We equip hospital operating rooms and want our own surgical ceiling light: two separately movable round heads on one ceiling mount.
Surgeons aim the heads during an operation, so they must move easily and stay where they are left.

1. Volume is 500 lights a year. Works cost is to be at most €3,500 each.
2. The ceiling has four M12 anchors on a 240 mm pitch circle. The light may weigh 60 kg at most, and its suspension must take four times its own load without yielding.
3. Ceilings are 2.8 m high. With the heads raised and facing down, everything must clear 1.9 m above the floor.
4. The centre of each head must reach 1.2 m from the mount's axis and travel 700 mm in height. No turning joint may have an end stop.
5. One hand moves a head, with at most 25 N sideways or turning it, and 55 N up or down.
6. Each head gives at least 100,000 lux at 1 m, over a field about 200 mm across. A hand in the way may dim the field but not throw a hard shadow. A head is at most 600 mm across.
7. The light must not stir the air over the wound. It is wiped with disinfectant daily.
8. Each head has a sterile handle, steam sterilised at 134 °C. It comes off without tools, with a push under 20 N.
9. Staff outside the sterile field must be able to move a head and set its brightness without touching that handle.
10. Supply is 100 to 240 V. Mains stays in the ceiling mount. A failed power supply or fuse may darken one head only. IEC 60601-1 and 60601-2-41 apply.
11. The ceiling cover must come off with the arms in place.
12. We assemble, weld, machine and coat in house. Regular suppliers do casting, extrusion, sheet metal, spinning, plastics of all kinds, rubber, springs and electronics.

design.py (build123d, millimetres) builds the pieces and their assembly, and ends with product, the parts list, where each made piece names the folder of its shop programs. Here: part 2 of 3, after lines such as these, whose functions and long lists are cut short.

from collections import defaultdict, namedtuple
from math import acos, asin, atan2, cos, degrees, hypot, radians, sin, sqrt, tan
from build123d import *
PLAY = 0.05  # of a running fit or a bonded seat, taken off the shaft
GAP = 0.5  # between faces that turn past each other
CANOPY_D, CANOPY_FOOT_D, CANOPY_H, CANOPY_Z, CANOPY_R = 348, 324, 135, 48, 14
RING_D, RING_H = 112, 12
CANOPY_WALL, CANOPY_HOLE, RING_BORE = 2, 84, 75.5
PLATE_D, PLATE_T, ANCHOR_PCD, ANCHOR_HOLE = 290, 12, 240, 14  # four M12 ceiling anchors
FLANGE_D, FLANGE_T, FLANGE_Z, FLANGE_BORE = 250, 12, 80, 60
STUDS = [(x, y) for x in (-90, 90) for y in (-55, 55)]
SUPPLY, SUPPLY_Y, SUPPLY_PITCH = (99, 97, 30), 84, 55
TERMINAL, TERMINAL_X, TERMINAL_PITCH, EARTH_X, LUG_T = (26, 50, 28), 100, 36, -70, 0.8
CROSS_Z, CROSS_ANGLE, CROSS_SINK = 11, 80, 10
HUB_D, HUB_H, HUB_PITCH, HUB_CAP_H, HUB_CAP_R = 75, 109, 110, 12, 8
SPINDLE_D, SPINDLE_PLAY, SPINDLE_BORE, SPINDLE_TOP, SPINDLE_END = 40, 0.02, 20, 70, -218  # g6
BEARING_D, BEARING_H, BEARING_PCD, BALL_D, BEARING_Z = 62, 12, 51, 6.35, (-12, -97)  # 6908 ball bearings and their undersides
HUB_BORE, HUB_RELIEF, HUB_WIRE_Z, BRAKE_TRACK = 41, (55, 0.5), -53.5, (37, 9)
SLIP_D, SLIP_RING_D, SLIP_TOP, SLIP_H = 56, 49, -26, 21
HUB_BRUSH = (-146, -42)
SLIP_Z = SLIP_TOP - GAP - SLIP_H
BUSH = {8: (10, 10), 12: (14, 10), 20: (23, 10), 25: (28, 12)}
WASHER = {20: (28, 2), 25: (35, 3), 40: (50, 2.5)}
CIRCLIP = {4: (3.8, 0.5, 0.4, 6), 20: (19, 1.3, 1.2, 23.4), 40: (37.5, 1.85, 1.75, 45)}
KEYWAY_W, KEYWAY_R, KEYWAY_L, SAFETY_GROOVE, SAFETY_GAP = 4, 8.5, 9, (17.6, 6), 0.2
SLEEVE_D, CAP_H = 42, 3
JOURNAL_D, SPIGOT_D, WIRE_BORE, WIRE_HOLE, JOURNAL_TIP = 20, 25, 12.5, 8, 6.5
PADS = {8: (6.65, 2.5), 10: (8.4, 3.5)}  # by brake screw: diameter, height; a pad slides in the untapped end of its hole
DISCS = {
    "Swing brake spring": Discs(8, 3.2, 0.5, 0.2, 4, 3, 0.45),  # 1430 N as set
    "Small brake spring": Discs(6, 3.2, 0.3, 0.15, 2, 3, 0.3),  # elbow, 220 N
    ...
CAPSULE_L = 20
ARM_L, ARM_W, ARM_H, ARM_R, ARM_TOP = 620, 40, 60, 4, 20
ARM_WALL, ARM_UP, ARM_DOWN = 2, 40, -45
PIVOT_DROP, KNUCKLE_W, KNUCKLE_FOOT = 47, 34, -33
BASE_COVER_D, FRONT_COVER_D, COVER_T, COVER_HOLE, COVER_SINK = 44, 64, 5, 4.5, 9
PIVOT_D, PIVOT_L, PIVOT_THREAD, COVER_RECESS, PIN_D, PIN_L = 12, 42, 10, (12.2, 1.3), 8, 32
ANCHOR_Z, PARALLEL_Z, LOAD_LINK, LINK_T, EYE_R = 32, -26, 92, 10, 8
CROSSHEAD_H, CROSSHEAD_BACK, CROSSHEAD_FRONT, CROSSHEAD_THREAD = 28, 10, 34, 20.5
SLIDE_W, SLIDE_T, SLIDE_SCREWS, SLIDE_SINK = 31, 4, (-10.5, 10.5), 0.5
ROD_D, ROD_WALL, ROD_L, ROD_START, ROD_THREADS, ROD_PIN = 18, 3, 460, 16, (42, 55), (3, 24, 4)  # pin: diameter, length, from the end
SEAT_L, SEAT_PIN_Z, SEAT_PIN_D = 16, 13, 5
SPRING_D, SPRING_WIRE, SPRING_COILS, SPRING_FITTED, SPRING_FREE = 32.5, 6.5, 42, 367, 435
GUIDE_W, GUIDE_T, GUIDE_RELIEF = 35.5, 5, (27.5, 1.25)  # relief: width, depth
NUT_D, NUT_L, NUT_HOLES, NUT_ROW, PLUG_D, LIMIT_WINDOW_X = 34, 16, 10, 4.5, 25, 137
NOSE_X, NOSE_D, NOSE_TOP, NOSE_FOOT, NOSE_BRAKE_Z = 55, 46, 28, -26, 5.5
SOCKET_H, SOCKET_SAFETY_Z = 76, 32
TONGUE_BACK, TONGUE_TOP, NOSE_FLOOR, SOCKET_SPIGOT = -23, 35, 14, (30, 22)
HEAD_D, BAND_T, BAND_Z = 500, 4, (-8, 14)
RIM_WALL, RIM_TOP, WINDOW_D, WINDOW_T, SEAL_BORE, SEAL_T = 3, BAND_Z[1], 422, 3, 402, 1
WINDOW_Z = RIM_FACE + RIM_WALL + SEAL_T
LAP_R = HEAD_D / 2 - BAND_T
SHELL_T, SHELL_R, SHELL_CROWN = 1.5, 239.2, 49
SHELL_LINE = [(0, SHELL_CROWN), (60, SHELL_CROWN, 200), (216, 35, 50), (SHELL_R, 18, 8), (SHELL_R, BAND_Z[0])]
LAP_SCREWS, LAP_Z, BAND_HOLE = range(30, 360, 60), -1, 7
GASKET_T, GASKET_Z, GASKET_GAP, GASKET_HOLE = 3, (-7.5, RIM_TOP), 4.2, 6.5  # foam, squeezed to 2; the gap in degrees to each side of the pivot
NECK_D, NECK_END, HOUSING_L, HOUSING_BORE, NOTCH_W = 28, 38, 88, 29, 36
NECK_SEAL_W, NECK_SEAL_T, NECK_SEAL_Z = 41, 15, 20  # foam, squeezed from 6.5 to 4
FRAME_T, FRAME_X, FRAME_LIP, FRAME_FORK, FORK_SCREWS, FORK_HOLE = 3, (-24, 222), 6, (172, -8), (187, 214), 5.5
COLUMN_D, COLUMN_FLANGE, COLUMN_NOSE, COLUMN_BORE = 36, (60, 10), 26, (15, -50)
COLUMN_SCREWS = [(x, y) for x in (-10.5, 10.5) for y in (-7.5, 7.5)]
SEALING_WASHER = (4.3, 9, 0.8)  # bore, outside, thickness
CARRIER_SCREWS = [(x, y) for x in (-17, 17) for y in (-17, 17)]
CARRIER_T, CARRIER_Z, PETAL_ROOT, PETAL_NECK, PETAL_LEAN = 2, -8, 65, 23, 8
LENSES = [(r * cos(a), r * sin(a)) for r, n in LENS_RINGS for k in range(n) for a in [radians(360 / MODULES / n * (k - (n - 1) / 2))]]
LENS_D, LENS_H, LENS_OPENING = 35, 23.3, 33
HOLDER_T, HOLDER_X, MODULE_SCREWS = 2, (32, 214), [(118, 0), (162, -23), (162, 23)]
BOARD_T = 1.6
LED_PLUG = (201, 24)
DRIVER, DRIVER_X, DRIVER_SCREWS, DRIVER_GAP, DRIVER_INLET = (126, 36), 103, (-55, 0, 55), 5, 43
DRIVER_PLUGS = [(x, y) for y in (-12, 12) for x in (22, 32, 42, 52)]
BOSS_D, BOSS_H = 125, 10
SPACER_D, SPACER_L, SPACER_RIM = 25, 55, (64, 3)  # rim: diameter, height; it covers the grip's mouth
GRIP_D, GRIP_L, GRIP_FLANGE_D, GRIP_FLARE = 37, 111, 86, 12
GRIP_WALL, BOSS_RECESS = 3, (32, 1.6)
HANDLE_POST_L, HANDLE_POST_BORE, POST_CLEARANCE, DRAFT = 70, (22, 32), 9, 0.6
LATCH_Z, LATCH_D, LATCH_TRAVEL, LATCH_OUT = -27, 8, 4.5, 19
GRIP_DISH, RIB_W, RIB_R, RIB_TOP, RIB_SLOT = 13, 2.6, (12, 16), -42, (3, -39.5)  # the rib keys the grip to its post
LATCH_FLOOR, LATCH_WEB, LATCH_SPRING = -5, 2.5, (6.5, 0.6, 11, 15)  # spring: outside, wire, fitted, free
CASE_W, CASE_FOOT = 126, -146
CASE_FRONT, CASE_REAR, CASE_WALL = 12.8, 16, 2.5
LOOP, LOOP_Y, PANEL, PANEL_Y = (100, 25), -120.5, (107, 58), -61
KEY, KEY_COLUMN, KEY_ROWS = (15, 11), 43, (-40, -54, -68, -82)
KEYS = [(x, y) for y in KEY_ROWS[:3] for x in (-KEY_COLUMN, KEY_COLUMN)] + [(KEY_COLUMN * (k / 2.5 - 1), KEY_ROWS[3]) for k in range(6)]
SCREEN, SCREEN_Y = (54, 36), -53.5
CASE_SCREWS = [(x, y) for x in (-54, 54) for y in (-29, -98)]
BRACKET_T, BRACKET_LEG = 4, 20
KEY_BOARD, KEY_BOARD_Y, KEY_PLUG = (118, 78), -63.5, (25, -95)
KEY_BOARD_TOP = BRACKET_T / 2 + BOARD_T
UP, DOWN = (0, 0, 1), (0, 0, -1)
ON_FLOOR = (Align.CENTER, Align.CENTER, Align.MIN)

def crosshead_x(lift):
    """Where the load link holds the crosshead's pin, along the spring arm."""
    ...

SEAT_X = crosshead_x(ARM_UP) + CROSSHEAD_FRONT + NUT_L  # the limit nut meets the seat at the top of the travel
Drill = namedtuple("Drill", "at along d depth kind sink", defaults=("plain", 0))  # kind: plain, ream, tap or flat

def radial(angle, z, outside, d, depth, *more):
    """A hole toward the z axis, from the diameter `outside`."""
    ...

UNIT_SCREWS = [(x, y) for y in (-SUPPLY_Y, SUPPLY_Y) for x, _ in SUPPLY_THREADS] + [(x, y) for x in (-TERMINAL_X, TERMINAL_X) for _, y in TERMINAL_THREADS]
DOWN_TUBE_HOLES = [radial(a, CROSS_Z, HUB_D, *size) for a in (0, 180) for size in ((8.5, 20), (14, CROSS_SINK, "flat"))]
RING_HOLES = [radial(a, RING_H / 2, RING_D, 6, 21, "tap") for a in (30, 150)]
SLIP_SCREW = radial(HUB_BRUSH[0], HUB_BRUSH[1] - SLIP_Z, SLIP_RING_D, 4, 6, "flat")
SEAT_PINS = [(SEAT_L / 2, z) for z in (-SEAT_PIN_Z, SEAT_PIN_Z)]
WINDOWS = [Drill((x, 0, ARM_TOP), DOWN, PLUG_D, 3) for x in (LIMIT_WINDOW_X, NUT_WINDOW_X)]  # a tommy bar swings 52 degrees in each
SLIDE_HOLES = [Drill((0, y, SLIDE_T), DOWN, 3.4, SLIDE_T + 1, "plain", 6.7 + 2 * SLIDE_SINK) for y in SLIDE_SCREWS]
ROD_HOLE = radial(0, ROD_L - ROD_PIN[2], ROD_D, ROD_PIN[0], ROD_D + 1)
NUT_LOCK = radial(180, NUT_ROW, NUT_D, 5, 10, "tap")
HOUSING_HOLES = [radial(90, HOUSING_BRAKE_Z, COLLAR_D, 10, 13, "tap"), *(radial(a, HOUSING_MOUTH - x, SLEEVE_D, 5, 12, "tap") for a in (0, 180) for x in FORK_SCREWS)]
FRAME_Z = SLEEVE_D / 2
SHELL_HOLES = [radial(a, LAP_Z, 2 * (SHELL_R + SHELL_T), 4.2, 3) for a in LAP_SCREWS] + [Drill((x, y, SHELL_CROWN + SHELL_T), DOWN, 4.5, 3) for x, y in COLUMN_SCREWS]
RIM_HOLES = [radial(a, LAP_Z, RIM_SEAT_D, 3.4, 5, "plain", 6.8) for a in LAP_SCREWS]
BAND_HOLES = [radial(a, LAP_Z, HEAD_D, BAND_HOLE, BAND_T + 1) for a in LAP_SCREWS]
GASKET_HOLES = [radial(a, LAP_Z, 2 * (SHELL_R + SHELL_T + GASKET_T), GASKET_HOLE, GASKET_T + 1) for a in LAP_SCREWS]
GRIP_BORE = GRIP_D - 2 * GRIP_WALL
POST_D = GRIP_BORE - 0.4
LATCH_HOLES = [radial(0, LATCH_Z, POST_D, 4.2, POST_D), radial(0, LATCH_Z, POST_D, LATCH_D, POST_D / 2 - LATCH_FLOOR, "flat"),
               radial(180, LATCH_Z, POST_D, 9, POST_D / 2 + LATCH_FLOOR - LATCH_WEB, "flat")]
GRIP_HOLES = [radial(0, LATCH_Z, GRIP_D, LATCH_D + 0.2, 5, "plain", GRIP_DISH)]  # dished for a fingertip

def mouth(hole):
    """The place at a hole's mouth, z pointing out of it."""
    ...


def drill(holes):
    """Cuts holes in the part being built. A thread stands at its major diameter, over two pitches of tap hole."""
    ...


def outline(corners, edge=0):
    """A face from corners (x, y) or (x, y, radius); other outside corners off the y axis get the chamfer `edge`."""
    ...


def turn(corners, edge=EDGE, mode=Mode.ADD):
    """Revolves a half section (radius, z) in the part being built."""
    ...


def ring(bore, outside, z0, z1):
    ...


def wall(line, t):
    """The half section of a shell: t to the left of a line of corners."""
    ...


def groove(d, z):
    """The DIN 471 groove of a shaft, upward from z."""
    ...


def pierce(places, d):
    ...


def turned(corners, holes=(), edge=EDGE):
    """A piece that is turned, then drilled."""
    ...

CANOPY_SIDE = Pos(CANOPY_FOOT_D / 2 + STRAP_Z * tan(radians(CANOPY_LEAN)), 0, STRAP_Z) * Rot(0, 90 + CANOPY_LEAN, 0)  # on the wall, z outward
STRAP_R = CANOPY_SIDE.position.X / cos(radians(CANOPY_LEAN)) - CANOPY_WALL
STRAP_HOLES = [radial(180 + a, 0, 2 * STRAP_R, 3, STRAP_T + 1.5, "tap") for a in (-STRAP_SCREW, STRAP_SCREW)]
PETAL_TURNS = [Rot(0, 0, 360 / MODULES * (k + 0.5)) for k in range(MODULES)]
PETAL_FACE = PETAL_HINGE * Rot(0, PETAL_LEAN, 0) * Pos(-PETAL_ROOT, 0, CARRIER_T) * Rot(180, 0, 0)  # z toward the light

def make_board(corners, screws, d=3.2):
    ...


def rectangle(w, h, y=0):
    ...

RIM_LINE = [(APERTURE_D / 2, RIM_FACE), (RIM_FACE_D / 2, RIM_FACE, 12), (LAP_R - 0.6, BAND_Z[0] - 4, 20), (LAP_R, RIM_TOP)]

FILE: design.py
def notch(z0, z1):
    """Room for the pivot housing's neck."""
    with Locations((HEAD_D / 2, 0, z0)):
        Box(60, NOTCH_W, z1 - z0, align=ON_FLOOR, mode=Mode.SUBTRACT)


def make_front_rim():
    with BuildPart() as part:
        turn(wall(RIM_LINE, RIM_WALL), edge=0)
        split(bisect_by=Plane.XY.offset(RIM_TOP), keep=Keep.BOTTOM)
        notch(-NOTCH_W / 2, RIM_TOP + 1)
        drill(RIM_HOLES)
    return part.part


def make_rear_shell():
    with BuildPart() as part:
        turn(wall(SHELL_LINE, SHELL_T), edge=0)
        notch(BAND_Z[0], NOTCH_W / 2)
        drill(SHELL_HOLES)
    return part.part


BAND_GAP = 5  # degrees to each side of the pivot, under the collar
BAND, GASKET = (LAP_R, BAND_T, BAND_Z, BAND_GAP), (SHELL_R + SHELL_T, GASKET_T, GASKET_Z, GASKET_GAP)


def strip(radius, t, heights, gap, holes=()):
    """Wound round the z axis, open for `gap` degrees to each side of x."""
    with BuildPart() as part:
        with BuildSketch(Plane.XZ.rotated((0, 0, gap))):
            Polygon(*ring(2 * radius, 2 * (radius + t), *heights), align=None)
        revolve(axis=Axis.Z, revolution_arc=360 - 2 * gap)
        drill(holes)
    return part.part


def make_edge_band():
    """It stays on the rim when the head is opened: a key reaches each rim screw through it."""
    return strip(*BAND, BAND_HOLES)


def make_lap_gasket():
    """It goes round each clinch nut, so that the screw holes don't pass it by."""
    return strip(*GASKET, GASKET_HOLES)


def make_neck_seal():
    """One of two halves; the notches of rim and shell press them on the neck and on each other."""
    with BuildPart() as part:
        with BuildSketch():
            Rectangle(NECK_SEAL_W, NECK_SEAL_W / 2, align=(Align.CENTER, Align.MIN))
            pierce([(0, 0)], NECK_D)
        extrude(amount=NECK_SEAL_T)
    return part.part


WINDOW_HOLE = COLUMN_NOSE + 1


def make_window():
    return turned(ring(WINDOW_HOLE, WINDOW_D, 0, WINDOW_T), edge=0)


def make_window_seal():
    return turned(ring(SEAL_BORE, WINDOW_D, 0, SEAL_T), edge=0)


# ---------------------------------------------------------------- handle


def make_handle_boss():
    recess, floor = BOSS_RECESS[0] / 2, BOSS_H - BOSS_RECESS[1]
    hole = POST_CLEARANCE / 2
    return turned([(hole, 0), (GRIP_FLANGE_D / 2 + 4, 0), (BOSS_D / 2, 3, 3), (BOSS_D / 2, BOSS_H), (recess, BOSS_H, 0.3), (recess, floor), (hole, floor)], edge=0)


def make_handle_spacer():
    """It holds the grip away from the head's axis, so that less force turns the head."""
    hole, neck, (rim, high) = POST_CLEARANCE / 2, SPACER_D / 2, SPACER_RIM
    return turned([(hole, 0), (rim / 2, 0), (rim / 2, high, 1), (neck, high, 6), (neck, SPACER_L), (hole, SPACER_L)], edge=0)


def taper(d, z):
    """The radius at z of the grip's draft."""
    return d / 2 + z * tan(radians(DRAFT))


POST_THREAD = Drill((0, 0, 0), DOWN, 8, 16, "tap")


def rib_slot():
    """Seen along x, on the side away from the latch."""
    return Plane.YZ.offset(1 - HANDLE_POST_BORE[0] / 2) * Pos(0, -HANDLE_POST_L) * SlotOverall(2 * (HANDLE_POST_L + RIB_SLOT[1]), RIB_SLOT[0], rotation=90)

def make_handle_post():
    bore, floor, slot = HANDLE_POST_BORE[0] / 2, HANDLE_POST_BORE[1] - HANDLE_POST_L, rib_slot()
    with BuildPart() as part:
        turn([(0, 0), (POST_D / 2, 0), (taper(POST_D, -HANDLE_POST_L), -HANDLE_POST_L, 2), (bore, -HANDLE_POST_L), (bore, floor), (0, floor)])
        extrude(slot, amount=-POST_D, mode=Mode.SUBTRACT)
        drill([POST_THREAD, *LATCH_HOLES])
    return part.part


def make_lock_pin():
    """Along z from the post's axis: round nose, spring seat, stop shoulder, stem with a ring groove."""
    r, seat, stop, back = (LATCH_D - 0.1) / 2, LATCH_FLOOR + LATCH_SPRING[2], LATCH_FLOOR + LATCH_TRAVEL, LATCH_FLOOR - LATCH_WEB
    with BuildPart() as part:
        turn([(0, LATCH_OUT), (r, LATCH_OUT, 2.5), (r, seat), (2.5, seat), (2.5, stop), (2, stop), (2, back - 2), (0, back - 2)], edge=0)
        groove(4, back - CIRCLIP[4][1])
    return part.part


def make_latch_spring():
    outside, wire, fitted, _ = LATCH_SPRING
    return turned(ring(outside - 2 * wire, outside, 0, fitted), edge=0)


GRIP_LINE = [(GRIP_FLANGE_D / 2, 0), (GRIP_BORE / 2, 0, GRIP_FLARE), (taper(GRIP_BORE, GRIP_WALL - GRIP_L), GRIP_WALL - GRIP_L, 4), (0, GRIP_WALL - GRIP_L)]


def grip_blank():
    """Turned the wrong way, its rib meets the post's end before its mouth reaches the lock pin."""
    foot = GRIP_WALL - GRIP_L - 0.5
    with BuildPart() as part:
        turn(wall(GRIP_LINE, GRIP_WALL), edge=0)
        with BuildSketch(Plane.XY.offset(foot)), Locations((-sum(RIB_R) / 2, 0)):
            Rectangle(RIB_R[1] - RIB_R[0], RIB_W)
        extrude(amount=RIB_TOP - foot, taper=DRAFT)
    return part.part

def make_sterile_grip():
    with BuildPart() as part:
        add(grip_blank())
        drill(GRIP_HOLES)
    return part.part


# ---------------------------------------------------------------- keypad


def case_block(depth, inset=0):
    """Half of the case, solid, from its parting face z = 0; with an inset, the room inside it."""
    top = -10 + 2 * inset
    with BuildPart() as part:
        with BuildSketch(), Locations((0, (top + CASE_FOOT + inset) / 2)):
            RectangleRounded(CASE_W - 2 * inset, top - CASE_FOOT - inset, 5 - inset)
        extrude(amount=depth - inset, taper=1.5)
        with BuildSketch(), Locations((0, LOOP_Y)):
            RectangleRounded(LOOP[0] + 2 * inset, LOOP[1] + 2 * inset, 5 + inset)
        extrude(amount=depth, taper=-1.5, mode=Mode.SUBTRACT)
        fillet(part.faces().sort_by(Axis.Z)[-1].edges(), 1 if inset else 2.5)
    return part.part


def front_outside():
    with BuildPart() as part:
        add(case_block(CASE_FRONT))
        with BuildSketch(Plane.XY.offset(CASE_FRONT)), Locations((0, PANEL_Y)):
            RectangleRounded(*PANEL, 2)
        extrude(amount=-0.5, mode=Mode.SUBTRACT)
    return part.part


REAR_SEAT = BRACKET_T / 2 + 3.5


def rear_outside():
    with BuildPart() as part:
        add(case_block(CASE_REAR))
        with Locations(*CASE_SCREWS):
            add(turned([(0, REAR_SEAT), (3, REAR_SEAT), (3.2, CASE_REAR), (0, CASE_REAR)], edge=0), mode=Mode.SUBTRACT)
    return part.part


def saddle():
    Cylinder(SLEEVE_D / 2 + 0.4, 2 * CASE_W, rotation=(0, 90, 0), mode=Mode.SUBTRACT)


def make_keypad_front():
    inside = CASE_FRONT - CASE_WALL
    with BuildPart() as part:
        add(front_outside())
        add(case_block(CASE_FRONT, CASE_WALL), mode=Mode.SUBTRACT)
        saddle()
        with BuildSketch():
            with Locations(*KEYS):
                RectangleRounded(KEY[0] + 0.5, KEY[1] + 0.5, 3.25)
            with Locations((0, SCREEN_Y)):
                RectangleRounded(SCREEN[0] + 0.5, SCREEN[1] + 0.5, 1)
        extrude(amount=CASE_FRONT, mode=Mode.SUBTRACT)
        with Locations(*CASE_SCREWS):
            add(turned([(0, inside), (3.1, inside), (3, KEY_BOARD_TOP), (0, KEY_BOARD_TOP)], edge=0))
            add(turned([(0, inside + 0.7), (1.1, inside + 0.7), (1.2, KEY_BOARD_TOP), (0, KEY_BOARD_TOP)], edge=0), mode=Mode.SUBTRACT)
    return part.part


def make_keypad_rear():
    inside = CASE_REAR - CASE_WALL
    with BuildPart() as part:
        add(rear_outside())
        add(case_block(CASE_REAR, CASE_WALL), mode=Mode.SUBTRACT)
        saddle()
        with Locations(*CASE_SCREWS):
            add(turned([(1.7, BRACKET_T / 2), (4.6, BRACKET_T / 2), (4.8, inside), (3.16, inside), (3, REAR_SEAT), (1.6, REAR_SEAT)], edge=0))
    return part.part


def make_keypad_bracket():
    x, top, foot = KEY_BOARD[0] / 2, -SLEEVE_D / 2, KEY_BOARD_Y - KEY_BOARD[1] / 2
    half = [(x, top), (x, foot, 2), (x - BRACKET_LEG, foot, 2), (x - BRACKET_LEG, top - 14, 4)]
    with BuildPart() as part:
        with BuildSketch():
            add(outline(half + [(-x, y, *r) for x, y, *r in half[::-1]]))
            pierce(CASE_SCREWS, 3.4)
        extrude(amount=BRACKET_T)
    return part.part


def make_keypad_board():
    return make_board(rectangle(*KEY_BOARD, KEY_BOARD_Y), CASE_SCREWS)


DISPLAY = (SCREEN[0] + 8, SCREEN[1] + 5)
MAT_T = 1.2


def make_key_mat():
    """Twelve keys on a web, whose rim stands on the board. The web's face is z = 0."""
    w, h = PANEL[0] - 1, PANEL[1] - 2
    with BuildPart() as part:
        with BuildSketch(), Locations((0, PANEL_Y - 0.5)):
            RectangleRounded(w, h, 2)
        extrude(amount=KEY_BOARD_TOP + CASE_WALL - CASE_FRONT)
        with BuildSketch(Plane.XY.offset(-MAT_T)), Locations((0, PANEL_Y - 0.5)):
            RectangleRounded(w - 3, h - 3, 1)
        extrude(amount=-CASE_FRONT, mode=Mode.SUBTRACT)
        with Locations((0, SCREEN_Y + 5)):
            Box(DISPLAY[0] + 2, DISPLAY[1] + 11, 2 * CASE_FRONT, mode=Mode.SUBTRACT)
        with BuildSketch(), Locations(*KEYS):
            RectangleRounded(*KEY, 3)
        extrude(amount=CASE_WALL + 1)
        fillet(part.edges().group_by(Axis.Z)[-1], 0.8)
    return part.part


# ---------------------------------------------------------------- bought parts

HEADS = {"ISO4762": {3: (5.5, 3), 4: (7, 4), 5: (8.5, 5), 8: (13, 8)}, "ISO7380": {3: (5.7, 1.65), 4: (7.6, 2.2), 5: (9.5, 2.75)},
         "ISO10642": {3: (6.72, 1.86), 4: (8.96, 2.48)}, "ISO7045": {3: (5.6, 2.4)}, "TAPPING": {2.9: (5.5, 2.4)}}


def screw(standard, d, length):
    r, (head, high) = d / 2, HEADS.get(standard, {}).get(d, (d, 0))
    top = {"ISO4026": [(r, 0), (0, 0)], "ISO10642": [(r, -high), (head / 2, 0), (0, 0)]}.get(standard)
    top = top or [(r, 0), (head / 2, 0), (head / 2, high, 0.1 * d if standard == "ISO4762" else 0.7 * high), (0, high)]
    with BuildPart() as part:
        turn([(0, -length), (0.8 * r, -length), (r, 0.2 * r - length), *top], edge=0)
        with BuildSketch(Plane.XY.offset(top[-1][1])):
            RegularPolygon(0.4 * d if standard == "ISO4762" else 0.28 * d, 6)
        extrude(amount=-0.4 * d, mode=Mode.SUBTRACT)
    return part.part


def hexagon(across_flats, height, bore, depth, stud=0):
    with BuildPart() as part:
        with BuildSketch():
            RegularPolygon(across_flats / 2, 6, major_radius=False)
        extrude(amount=height)
        turn(ring(0, bore, height - depth, height), edge=0, mode=Mode.SUBTRACT)
        if stud:
            turn(ring(0, bore, -stud, 0), edge=0)
    return part.part


def plain(bore, outside, height, edge=0):
    return turned(ring(bore, outside, 0, height), edge=edge)


def bush(d):  # sold oversize for an H7 seat, and drawn as fitted
    return plain(d + PLAY * (d == PIN_D), *BUSH[d], edge=0.3)


def bearing(outer):  # its balls are drawn as a bead round the inner ring
    with BuildPart() as part:
        turn(ring(BEARING_PCD + 0.1, BEARING_D, 0, BEARING_H) if outer else ring(SPINDLE_D, BEARING_PCD, 0, BEARING_H))
        with Locations((0, 0, BEARING_H / 2)):
            Torus(BEARING_PCD / 2, (BALL_D + 0.1 * outer) / 2, mode=Mode.SUBTRACT if outer else Mode.ADD)
    return part.part


def discs(spring):  # drawn free, and so into its pad by what it is squeezed; nested discs touch along one edge
    outside, bore, t, cone, nest, count, _ = DISCS[spring]
    with BuildPart() as part:
        for k in range(count):
            low, high = (outside / 2, bore / 2)[:: (-1) ** k]
            flat = 0.25 * (high - low) / abs(high - low)
            for j in range(nest):
                z, gap = k * (nest * t + cone) + j * t, 0.1 * bool(j)
                turn([(low, z), (low + flat, z), (high, z + cone + gap), (high, z + cone + t), (high - flat, z + cone + t), (low, z + t)], edge=0)
    return part.part


def circlip(d):  # without its lugs
    seat, _, t, outside = CIRCLIP[d]
    with BuildPart() as part:
        turn(ring(seat, outside, 0, t), edge=0)
        Box(d, d / 6, 2 * t, align=(Align.MIN, Align.CENTER, Align.CENTER), mode=Mode.SUBTRACT)
    return part.part


def unit(size, screws):
    """A boxed unit with M3 threads in its base."""
    with BuildPart() as part:
        Box(*size, align=ON_FLOOR)
        drill([Drill((x, y, 0), UP, 3, 8, "flat") for x, y in screws])
    return part.part


def lug():
    with BuildPart() as part:
        with BuildSketch():
            Circle(5)
            Rectangle(20, 4, align=(Align.MIN, Align.CENTER))
            pierce([(0, 0)], 5.3)
        extrude(amount=LUG_T)
        with Locations((15, 0, 2.5)):
            Cylinder(2.4, 10, rotation=(0, 90, 0))
    return part.part


def gland():
    with BuildPart() as part:
        add(hexagon(19, 3.5, 16, 0.1, stud=8))
        turn([(0, 3), (7.6, 3), (7.6, 5.5), (10.6, 5.5), (10.6, 25, 5), (0, 25)], edge=0)
        Cylinder(4, 60, mode=Mode.SUBTRACT)
    return part.part


def grommet():
    """Its lip stands on z = 0."""
    return turned([(2.2, -4), (WIRE_HOLE / 2, -4), (WIRE_HOLE / 2, 0), (5, 0), (5, 1), (2.2, 1)], edge=0)


def plug():
    """Its lip stands on z = 0."""
    r = PLUG_D / 2
    return turned([(0, 1), (r + 2, 1, 0.8), (r + 2, 0), (r, 0), (r, -ARM_WALL), (r + 0.5, -ARM_WALL), (r, -ARM_WALL - 0.6), (r - 1.2, -ARM_WALL - 0.6), (r - 1.2, 0), (0, 0)], edge=0)


def slip_ring():
    """Its leads leave its underside, z = 0."""
    return turned(ring(SPINDLE_D, SLIP_RING_D, 0, SLIP_H), [SLIP_SCREW])


def brushes():
    """The housing round the slip ring, with a port over that ring's set screw."""
    return turned(ring(SLIP_RING_D + 0.1, SLIP_D - 0.4, 0, SLIP_H), [radial(HUB_BRUSH[0], SLIP_SCREW.at[2], SLIP_D, 5.2, 5, "flat")])


def rotor():
    return turned([(0, -6), (4, -6), (4, -2), (2.5, -2), (2.5, 4), (0, 4)], edge=0)


def capsule():
    with BuildPart() as part:
        Cylinder((WIRE_BORE - 0.1) / 2, CAPSULE_L, align=ON_FLOOR)
        add(Pos(0, 0, CAPSULE_L) * rotor(), mode=Mode.SUBTRACT)
    return part.part


def lens():
    return turned([(3.5, 0), (7, 0), (14, 10, 30), (LENS_OPENING / 2, LENS_H - 2), (LENS_D / 2, LENS_H - 2), (LENS_D / 2, LENS_H), (0, LENS_H), (0, 4), (3.5, 4)], edge=0)


def display():
    high = CASE_FRONT - CASE_WALL - KEY_BOARD_TOP
    with BuildPart() as part:
        Box(*DISPLAY, high, align=ON_FLOOR)
        Box(SCREEN[0] - 0.5, SCREEN[1] - 0.5, high + CASE_WALL - 0.6, align=ON_FLOOR)
        Box(DISPLAY[0] - 3, DISPLAY[1] - 3, 3, align=ON_FLOOR, mode=Mode.SUBTRACT)
    return part.part


# ---------------------------------------------------------------- putting it together

places, bodies, joins, joints, stops, loops, springs, cables = defaultdict(list), defaultdict(list), [], [], [], [], [], []
X, Y, BACK, FRONT = (1, 0, 0), (0, 1, 0), (-1, 0, 0), (0, -1, 0)
ALONG_X, ALONG_Y, FLIP = Rot(0, 90, 0), Rot(-90, 0, 0), Rot(180, 0, 0)  # each turns z that way


def spot(place, *xyz):
    return list((place * Pos(*xyz or (0, 0, 0))).position)


def heading(place, way=UP):
    return list((place * Pos(*way)).position - place.position)


class Group:
    """Copies in the order in which they go together; `way` is where each comes from, in its own coordinates."""

    def __init__(self, name, body):
        self.name, self.body, self.steps = name, body, []

    def put(self, piece, place, way=UP, travel=60, body=None, beside=False, **joined):
        places[piece].append(place)
        copy = f"{piece}-{len(places[piece])}"
        bodies[body or self.body].append(copy)
        joins.extend([copy, other, how] for how, other in joined.items())
        if beside:
            self.steps[-1]["put"].append(copy)
        else:
            self.steps.append({"put": [copy], "from": heading(place, way), "travel": travel})
        return copy

    def wind(self, piece, place, **more):
        copy = self.put(piece, place, **more)
        self.steps[-1] = {"put": [copy], "in_place": "wound"}

    def take(self, group, place, way=UP, travel=150):
        self.steps += [{"group": group.name, "steps": group.steps}, {"put": ["@" + group.name], "from": heading(place, way), "travel": travel}]


def joint(name, on, moves, place, axis=UP, kind="hinge", **more):
    joints.append({"name": name, "type": kind, "on": on, "moves": moves, "at": spot(place), "axis": heading(place, axis), **more})


def cable(d, *through, finish="grey rubber"):
    """Each station is (body, place, point, direction), the last two in that place's coordinates."""
    cables.append({"d": d, "finish": finish, "through": [[body, spot(place, *at), heading(place, way)] for body, place, at, way in through]})


def fit_bushes(group, socket, place, d, low, high, way=UP):
    """Pressed to depth with a stepped mandrel; `way` is where the upper one comes from."""
    group.put(f"Bush {d}", place * Pos(0, 0, high - BUSH[d][1]), way, 160, press=socket)
    group.put(f"Bush {d}", place * Pos(0, 0, low), DOWN, press=socket)


def fit_bearing(group, hub, place, way, body):
    group.put("Bearing", place, way, 150, body, press=hub)
    group.put("Bearing inner ring", place, body="mount", beside=True)


def fit_retainer(group, shaft, place, d, body):
    """Washer and ring; z of the place points from the washer's seat to the shaft's end. The ring in the barrel takes long-reach pliers."""
    group.put({JOURNAL_D: "Tab washer", SPINDLE_D: "Support washer"}[d], place, UP, 160, body)
    group.put(f"Retaining ring {d}", place * Pos(0, 0, WASHER[d][1]), UP, 160, body, snap=shaft)


def fit_contact(group, shaft, tip, body, other):
    """A rotary contact in the end of a hollow journal."""
    group.put("Rotary contact", tip * Pos(0, 0, -CAPSULE_L), UP, 160, body, glue=shaft)
    group.put("Contact rotor", tip, body=other, beside=True)  # its own leads hold it still


def floor_of(place, hole, d):
    """Where a radial hole meets the diameter d about the z axis of the place."""
    return place * mouth(hole) * Pos(0, 0, d / 2 - Vector(hole.at[:2]).length)


def fit_screw(group, piece, length, place, hole, d, body=None):
    """A set screw whose tip stands at the diameter d."""
    group.put(piece, floor_of(place, hole, d) * Pos(0, 0, length), travel=20, body=body)


def fit_brake(group, piece, spring, place, hole, d, length, body):
    """A screw that presses a pad, through disc springs, on a shaft of diameter d."""
    face, stack = floor_of(place, hole, d), DISCS[spring]
    pad = group.put(piece, face, travel=20, body=body)
    foot = face * Pos(0, 0, PADS[hole.d][1] - stack.squeeze)
    group.put(spring, foot, travel=20, body=body)
    group.put(f"Brake screw M{hole.d}x{length}", foot * Pos(0, 0, stack.count * (stack.nest * stack.t + stack.cone) + length), travel=20, body=body)
    return pad


def fit_journal(group, journal, place, keyed, span, safety, body, other):
    """A yoke's journal, which stands in `place` and whose keyway points along x of `keyed`. If its ring were lost, the safety screw would hold it."""
    fit_screw(group, "Safety screw", 12, place, safety, SAFETY_GROOVE[0] + 2 * SAFETY_GAP, other)
    fit_retainer(group, journal, keyed * Pos(0, 0, GAP + span), JOURNAL_D, body)
    fit_contact(group, journal, place * Pos(0, 0, span + JOURNAL_TIP), body, other)


def build_mount(site, top):
    plate = top * Pos(0, 0, CANOPY_Z + CANOPY_H - PLATE_T)
    flange, deck = top * Pos(0, 0, FLANGE_Z), top * Pos(0, 0, FLANGE_Z + FLANGE_T)
    site.put("Anchor plate", plate)
    site.put("Cable gland", plate * FLIP)
    for at in STUDS:
        site.put("Stud", plate * Pos(*at, PLATE_T), DOWN)
        site.put("Nut", plate * Pos(*at) * FLIP, UP, 130)
        site.put("Nut", deck * Pos(*at), DOWN)
    carrier, tube = Group("flange", "mount"), top * Rot(0, 0, CROSS_ANGLE)
    carrier.put("Down tube", tube, DOWN, weld=carrier.put("Flange", flange))
    for y in (-SUPPLY_Y, SUPPLY_Y):
        carrier.put("Power supply", deck * Pos(0, y))
    for x in (-TERMINAL_X, TERMINAL_X):
        carrier.put("Fused terminal", deck * Pos(x, 0))
    for at in UNIT_SCREWS:
        carrier.put("Unit screw", flange * Pos(*at) * FLIP)
    for k, piece in enumerate(("Lock washer", "Earth lug", "Earth screw")):  # on a spot that is masked from the powder
        carrier.put(piece, deck * Pos(EARTH_X, 0, k * LUG_T))
    site.take(carrier, top, DOWN)
    for at in STUDS:
        site.put("Nut", flange * Pos(*at) * FLIP)
    site.put("Spindle", top, DOWN, 100)
    for hole in DOWN_TUBE_HOLES[1::2]:
        site.put("Cross screw", tube * mouth(hole) * Pos(0, 0, -CROSS_SINK))
    collar = top * Pos(0, 0, CANOPY_Z - RING_H)
    site.put("Canopy ring", collar, DOWN, 300)
    for hole in RING_HOLES:
        fit_screw(site, "Ring screw", 16, collar, hole, HUB_D)
    halves = [top * Pos(0, 0, CANOPY_Z) * Rot(0, 0, a) for a in (0, 180)]
    straps = [half * CANOPY_SIDE * Rot(0, 90, 0) * Pos(STRAP_R + CANOPY_WALL, 0) for half in halves]
    screws = [strap * mouth(hole) * Pos(0, 0, CANOPY_WALL) for hole in STRAP_HOLES for strap in straps]
    for k, half in enumerate(halves):
        side = Group(f"canopy {k + 1}", "mount")
        side.put("Canopy", half)
        side.put("Canopy strap", straps[k], X, 20)
        side.put("Canopy screw", screws[k], travel=12)
        site.take(side, half, Y, 200)
    for place in screws[2:]:
        site.put("Canopy screw", place, travel=12)
    block, lid = TERMINAL_X - TERMINAL[0] / 2, TERMINAL[2]
    # mains (L, N, PE) comes from the room's two-pole switch, and is looped on ahead of the fuses, so that each lamp has its own
    # each cable of several cores is drawn as one
    cable(8, ("mount", plate, (0, 0, PLATE_T), DOWN), ("mount", plate, (0, 0, -28), DOWN), ("mount", deck, (TERMINAL_X, 0, lid), DOWN))
    cable(6, ("mount", deck, (TERMINAL_X, 14, lid), UP), ("mount", deck, (0, 24, lid + 14), BACK), ("mount", deck, (-TERMINAL_X, 14, lid), DOWN))
    cable(3, ("mount", deck, (block, 0, 20), BACK), ("mount", deck, (0, 0, 30), BACK), ("mount", deck, (EARTH_X + 20, 0, LUG_T + 2.5), BACK), finish="green rubber")
    for k, way in enumerate((-1, 1)):
        edge, hole = way * (SUPPLY_Y - SUPPLY[1] / 2), top * Pos(0, 0, HUB_WIRE_Z - k * HUB_PITCH)
        cable(5, ("mount", deck, (way * block, 14 * way, 12), (-way, 0, 0)), ("mount", deck, (25 * way, edge, 12), (0, way, 0)))
        cable(3, ("mount", deck, (4 * way, edge, 15), (0, -way, 0)), ("mount", deck, (4 * way, 0, -15), DOWN), ("mount", hole, (4 * way, 0, 15), DOWN),
              ("mount", hole, (0, SPINDLE_D / 2 - 3, 0), Y), ("mount", hole, (0, SPINDLE_D / 2 + 2, SLIP_Z - HUB_WIRE_Z), UP))

def build_head(head, housing, housing_copy, group, name):
    """Everything that tilts, built on the pivot housing."""
    core = Group(f"{name} core", name)
    core.put("Handle column", head)
    frame = Group(f"{name} frame", name)
    channel = frame.put("Head frame", head)
    driver = head * Pos(DRIVER_X, 0, FRAME_Z - DRIVER_GAP) * FLIP
    for x in DRIVER_SCREWS:
        frame.put("Standoff", driver * Pos(x, 0, -DRIVER_GAP - FRAME_T), DOWN, press=channel)
    frame.put("Driver board", driver)
    for x in DRIVER_SCREWS:
        frame.put("Board screw", driver * Pos(x, 0, BOARD_T))
    core.put("LED carrier", head, DOWN, 90)
    for at in CARRIER_SCREWS:
        core.put("Carrier screw", head * Pos(*at, CARRIER_Z - CARRIER_T) * FLIP)
    for k, place in enumerate(head * about * PETAL_FACE for about in PETAL_TURNS):
        module = Group(f"{name} module {k + 1}", name)
        module.put("Lens holder", place * Pos(0, 0, BOARD_T + LENS_H))
        for j, at in enumerate(LENSES):
            module.put("Lens", place * Pos(*at, BOARD_T), DOWN, beside=j > 0)
        module.put("LED board", place, DOWN)
        core.take(module, place, (0.3, 0, 1), 80)
        for j, at in enumerate(MODULE_SCREWS):
            core.put("Tapping screw", place * Pos(*at, -CARRIER_T) * FLIP, beside=j > 0)
        x, y = DRIVER_PLUGS[k]
        past_column = [(name, head, (0, -4 * y, 2), BACK)] if spot(PETAL_TURNS[k], 1, 0, 0)[0] < 0 else []
        cable(2.5, (name, driver, (x, y, BOARD_T + 5), UP), (name, driver, (x - 12, y, 15), BACK), *past_column, (name, head * PETAL_TURNS[k], (75, 8, 0), X), (name, place, (150, 8, -9), X),
              (name, place, (212, LED_PLUG[1], -7), X), (name, place, (218, LED_PLUG[1], -1), UP), (name, place, (LED_PLUG[0] + 3, LED_PLUG[1], BOARD_T + 2.5), BACK), finish="red rubber")
    core.take(frame, head)
    for at in COLUMN_SCREWS:
        core.put("Shell spacer", head * Pos(*at, FRAME_Z + FRAME_T))
    group.take(core, head, BACK, 120)
    for hole in HOUSING_HOLES[1:]:
        group.put("Fork screw", housing * mouth(hole) * Pos(0, 0, FRAME_T), travel=20, body=name)
    front = Group(f"{name} front", name)
    rim = front.put("Front rim", head)
    seal = front.put("Window seal", head * Pos(0, 0, WINDOW_Z - SEAL_T), travel=90, glue=rim)
    front.put("Window", head * Pos(0, 0, WINDOW_Z), travel=90, glue=seal)
    group.take(front, head, DOWN, 100)
    face = head * Pos(0, 0, WINDOW_Z - BOSS_H)
    group.put("Centre seal", head * Pos(0, 0, WINDOW_Z - BOSS_RECESS[1] / 2), DOWN, body=name)
    group.put("Handle boss", face, DOWN, body=name)
    face = face * Pos(0, 0, -SPACER_L)
    group.put("Handle spacer", face, DOWN, body=name)
    handle, latch = Group(f"{name} post", name), face * Pos(0, 0, LATCH_Z) * ALONG_X
    post = handle.put("Handle post", face)
    spring = handle.put("Latch spring", latch * Pos(0, 0, LATCH_FLOOR))
    pin = handle.put("Lock pin", latch, body=f"{name} pin")
    clip = handle.put("Retaining ring 4", latch * Pos(0, 0, LATCH_FLOOR - LATCH_WEB) * FLIP, body=f"{name} pin", snap=pin)
    group.take(handle, face, DOWN)
    group.put("Post screw", head * Pos(0, 0, COLUMN_BORE[1]), travel=200, body=name)
    back = Group(f"{name} back", name)
    shell = back.put("Rear shell", head)
    for hole in SHELL_HOLES[: len(LAP_SCREWS)]:
        back.put("Clinch nut", head * mouth(hole), press=shell)
    back.wind("Lap gasket", head, glue=shell)
    group.take(back, head, UP, 80)
    for at in COLUMN_SCREWS:
        for k, piece in enumerate(("Sealing washer", "Shell screw")):
            group.put(piece, head * Pos(*at, SHELL_CROWN + SHELL_T + k * SEALING_WASHER[2]), body=name)
    group.wind("Edge band", head, body=name, glue=rim)
    for hole in RIM_HOLES:
        group.put("Rim screw", head * mouth(hole), travel=12, body=name)
    grip = group.put("Sterile grip", face, DOWN, 90, f"{name} grip")
    group.steps[-1]["aside"] = {copy: heading(latch, (0, 0, -LATCH_TRAVEL)) for copy in (pin, clip)}
    joint(f"{name} latch", name, f"{name} pin", latch, DOWN, "slide", range=[0, LATCH_TRAVEL])
    joint(f"{name} grip", name, f"{name} grip", face, DOWN, "slide", range=[0, HANDLE_POST_L + 5], comes_out=True, after={f"{name} latch": LATCH_TRAVEL}, holds_by=[pin, grip])
    stops.extend([{"joint": f"{name} latch", "at": 0, "between": [clip, post]}, {"joint": f"{name} latch", "at": LATCH_TRAVEL, "between": [pin, post]}])
    springs.append({"copy": spring, "from": [name, spot(latch, 0, 0, LATCH_FLOOR)], "to": [f"{name} pin", spot(latch, 0, 0, LATCH_FLOOR + LATCH_SPRING[2])]})
    return driver


def build_keypad(group, pad):
    front = Group(f"{group.name} keypad", group.body)
    front.put("Keypad front", pad)
    front.put("Key mat", pad * Pos(0, 0, CASE_FRONT - CASE_WALL), DOWN)
    panel = Group(f"{group.name} panel", group.body)
    board = panel.put("Keypad board", pad * Pos(0, 0, BRACKET_T / 2))
    panel.put("Display", pad * Pos(0, SCREEN_Y, KEY_BOARD_TOP), solder=board)
    front.take(panel, pad, DOWN, 40)
    group.take(front, pad, UP, 50)
    group.put("Keypad rear", pad * Rot(0, 180, 0))
    for at in CASE_SCREWS:
        group.put("Case screw", pad * Pos(*at, -REAR_SEAT) * FLIP)


def fit_pivot(group, place, cover, body, way):
    """Pin, friction washers and covers between the arm's cheeks and a knuckle."""
    sides = [place * ALONG_Y, place * ALONG_Y * FLIP]
    washers = [group.put("Friction washer", side * Pos(0, 0, KNUCKLE_W / 2), heading(side.inverse() * place, way), 45, body) for side in sides]
    group.put("Pivot pin", sides[0], body=body)
    for side in sides:
        group.put(cover, side * Pos(0, 0, ARM_W / 2), body=body)
        group.put("Cover screw", side * Pos(0, 0, ARM_W / 2 + COVER_T), body=body)
    return washers[0]


def build_spring_arm(group, s, base, lift, limit):
    """Returns the places of the arm and the front knuckle, and the base knuckle's copy."""
    arm = base * Rot(0, -lift, 0)
    front, slide = arm * Pos(ARM_L, 0, 0) * Rot(0, lift, 0), arm * Pos(crosshead_x(lift), 0, 0)
    anchor, low, far = base * Pos(0, 0, ANCHOR_Z), base * Pos(0, 0, PARALLEL_Z), front * Pos(0, 0, PARALLEL_Z)
    slope = lift - degrees(asin(ANCHOR_Z * cos(radians(lift)) / LOAD_LINK))
    pack = Group(f"{s} spring pack", f"{s} rod")
    knuckles = []

    def fit_knuckle(group, piece, place, body):
        knuckles.append(group.put(piece, place, body=body))
        for side in (place * ALONG_Y, place * ALONG_Y * FLIP):
            group.put("Bush 12", side * Pos(0, 0, KNUCKLE_W / 2 - BUSH[PIVOT_D][1]), body=body, press=knuckles[-1])

    def fit_link(piece, place, length, way):
        link = Group(f"{s} {piece.lower()}", f"{s} {piece.lower()}")
        bar = link.put(piece, place * Rot(90, 0, 0))
        for x in (0, length):
            link.put("Bush 8", place * Pos(x, -BUSH[PIN_D][1] / 2, 0) * ALONG_Y, press=bar)
        pack.take(link, base, way, 50)

    def fit_pin(group, place, body, into):
        group.put("Link pin", place * Pos(0, -PIN_L / 2, 0) * ALONG_Y, body=body, press=into)

    def fit_nut(group, piece, place, way):
        nut = group.put(piece, place, way)
        fit_screw(group, "Lock screw", 6, place, NUT_LOCK, ROD_D)
        return nut

    fit_knuckle(pack, "Base knuckle", base, f"{s} knuckle")
    fit_link("Load link", anchor * Rot(0, -slope, 0), LOAD_LINK, X)
    fit_pin(pack, anchor, f"{s} knuckle", knuckles[0])
    crosshead = pack.put("Crosshead", slide * ALONG_X)
    fit_pin(pack, slide, None, crosshead)
    pad = slide * Pos(0, 0, CROSSHEAD_H / 2)
    pack.put("Slide pad", pad, travel=20)
    for hole in SLIDE_HOLES:
        pack.put("Slide screw", pad * mouth(hole) * Pos(0, 0, -SLIDE_SINK), travel=20)
    rod, rod_place = Group(f"{s} rod", pack.body), slide * Pos(ROD_START, 0, 0) * ALONG_X
    rod_copy = rod.put("Pull rod", rod_place)
    limit_nut = fit_nut(rod, "Limit nut", slide * Pos(SEAT_X - NUT_L - crosshead_x(limit), 0, 0) * ALONG_X, DOWN)
    pack.take(rod, rod_place, UP, 40)  # screwed in with thread-locker
    seat = pack.put("Spring seat", arm * Pos(SEAT_X, 0, 0), X, ROD_L, f"{s} arm")
    ends = [arm * Pos(SEAT_X + SEAT_L + x, 0, 0) * ALONG_X for x in (0, SPRING_FITTED)]
    spring = pack.put("Balance spring", ends[0], UP, ROD_L, f"{s} arm")
    pack.put("Spring guide", ends[1])
    fit_nut(pack, "Preload nut", ends[1] * Pos(0, 0, GUIDE_T), UP)  # started with the spring held short in a press; drawn against the fitted spring
    pack.put("Rod pin", floor_of(rod_place, ROD_HOLE, -ROD_PIN[1]), press=rod_copy)  # so that the nut can't be wound off
    fit_link("Parallel link", low * Rot(0, -lift, 0), ARM_L, DOWN)
    fit_pin(pack, low, f"{s} knuckle", knuckles[0])
    tube = group.put("Arm tube", arm, body=f"{s} arm")
    group.take(pack, arm, BACK, ARM_L + 50)
    for x, z in SEAT_PINS:
        joins.append([group.put("Seat pin", arm * Pos(SEAT_X + x, -ARM_W / 2, z) * ALONG_Y, body=f"{s} arm", press=seat), tube, "press"])
    for hole in WINDOWS:
        group.put("Blanking plug", arm * mouth(hole), body=f"{s} arm", snap=tube)
    brake = fit_pivot(group, base, "Base cover", f"{s} arm", BACK)
    nose, axis = Group(f"{s} nose", f"{s} nose"), front * Pos(NOSE_X, 0, NOSE_FOOT - SOCKET_H)
    fit_knuckle(nose, "Front knuckle", front, None)
    socket = Group(f"{s} socket", nose.body)
    fit_bushes(socket, socket.put("Socket", axis, glue=knuckles[1]), axis, JOURNAL_D, 0, SOCKET_H + SOCKET_SPIGOT[1])  # retaining compound
    nose.take(socket, axis, DOWN, 50)
    group.take(nose, arm, X, 80)
    fit_pin(group, far, f"{s} nose", knuckles[1])
    front_brake = fit_pivot(group, front, "Front cover", f"{s} arm", UP)
    joint(f"{s} lift", f"{s} knuckle", f"{s} arm", base, FRONT, range=[ARM_DOWN - lift, limit - lift], holds_by=[brake, knuckles[0]])
    joint(f"{s} level", f"{s} arm", f"{s} nose", front, FRONT, holds_by=[front_brake, knuckles[1]])
    joint(f"{s} parallel link", f"{s} knuckle", f"{s} parallel link", low, FRONT)
    joint(f"{s} load link", f"{s} knuckle", f"{s} load link", anchor, FRONT)
    joint(f"{s} rod", f"{s} arm", f"{s} rod", slide, X, "slide")
    for pair, place in (([f"{s} parallel link", f"{s} nose"], far), ([f"{s} load link", f"{s} rod"], slide)):
        loops.append({"between": pair, "at": spot(place), "axis": heading(place, Y)})
    stops.extend([{"joint": f"{s} lift", "at": limit - lift, "between": [limit_nut, seat]}, {"joint": f"{s} lift", "at": ARM_DOWN - lift, "between": [tube, knuckles[1]]}])
    springs.append({"copy": spring, "from": [f"{s} arm", spot(ends[0])], "to": [f"{s} rod", spot(ends[1])]})
    return arm, front, knuckles[0]
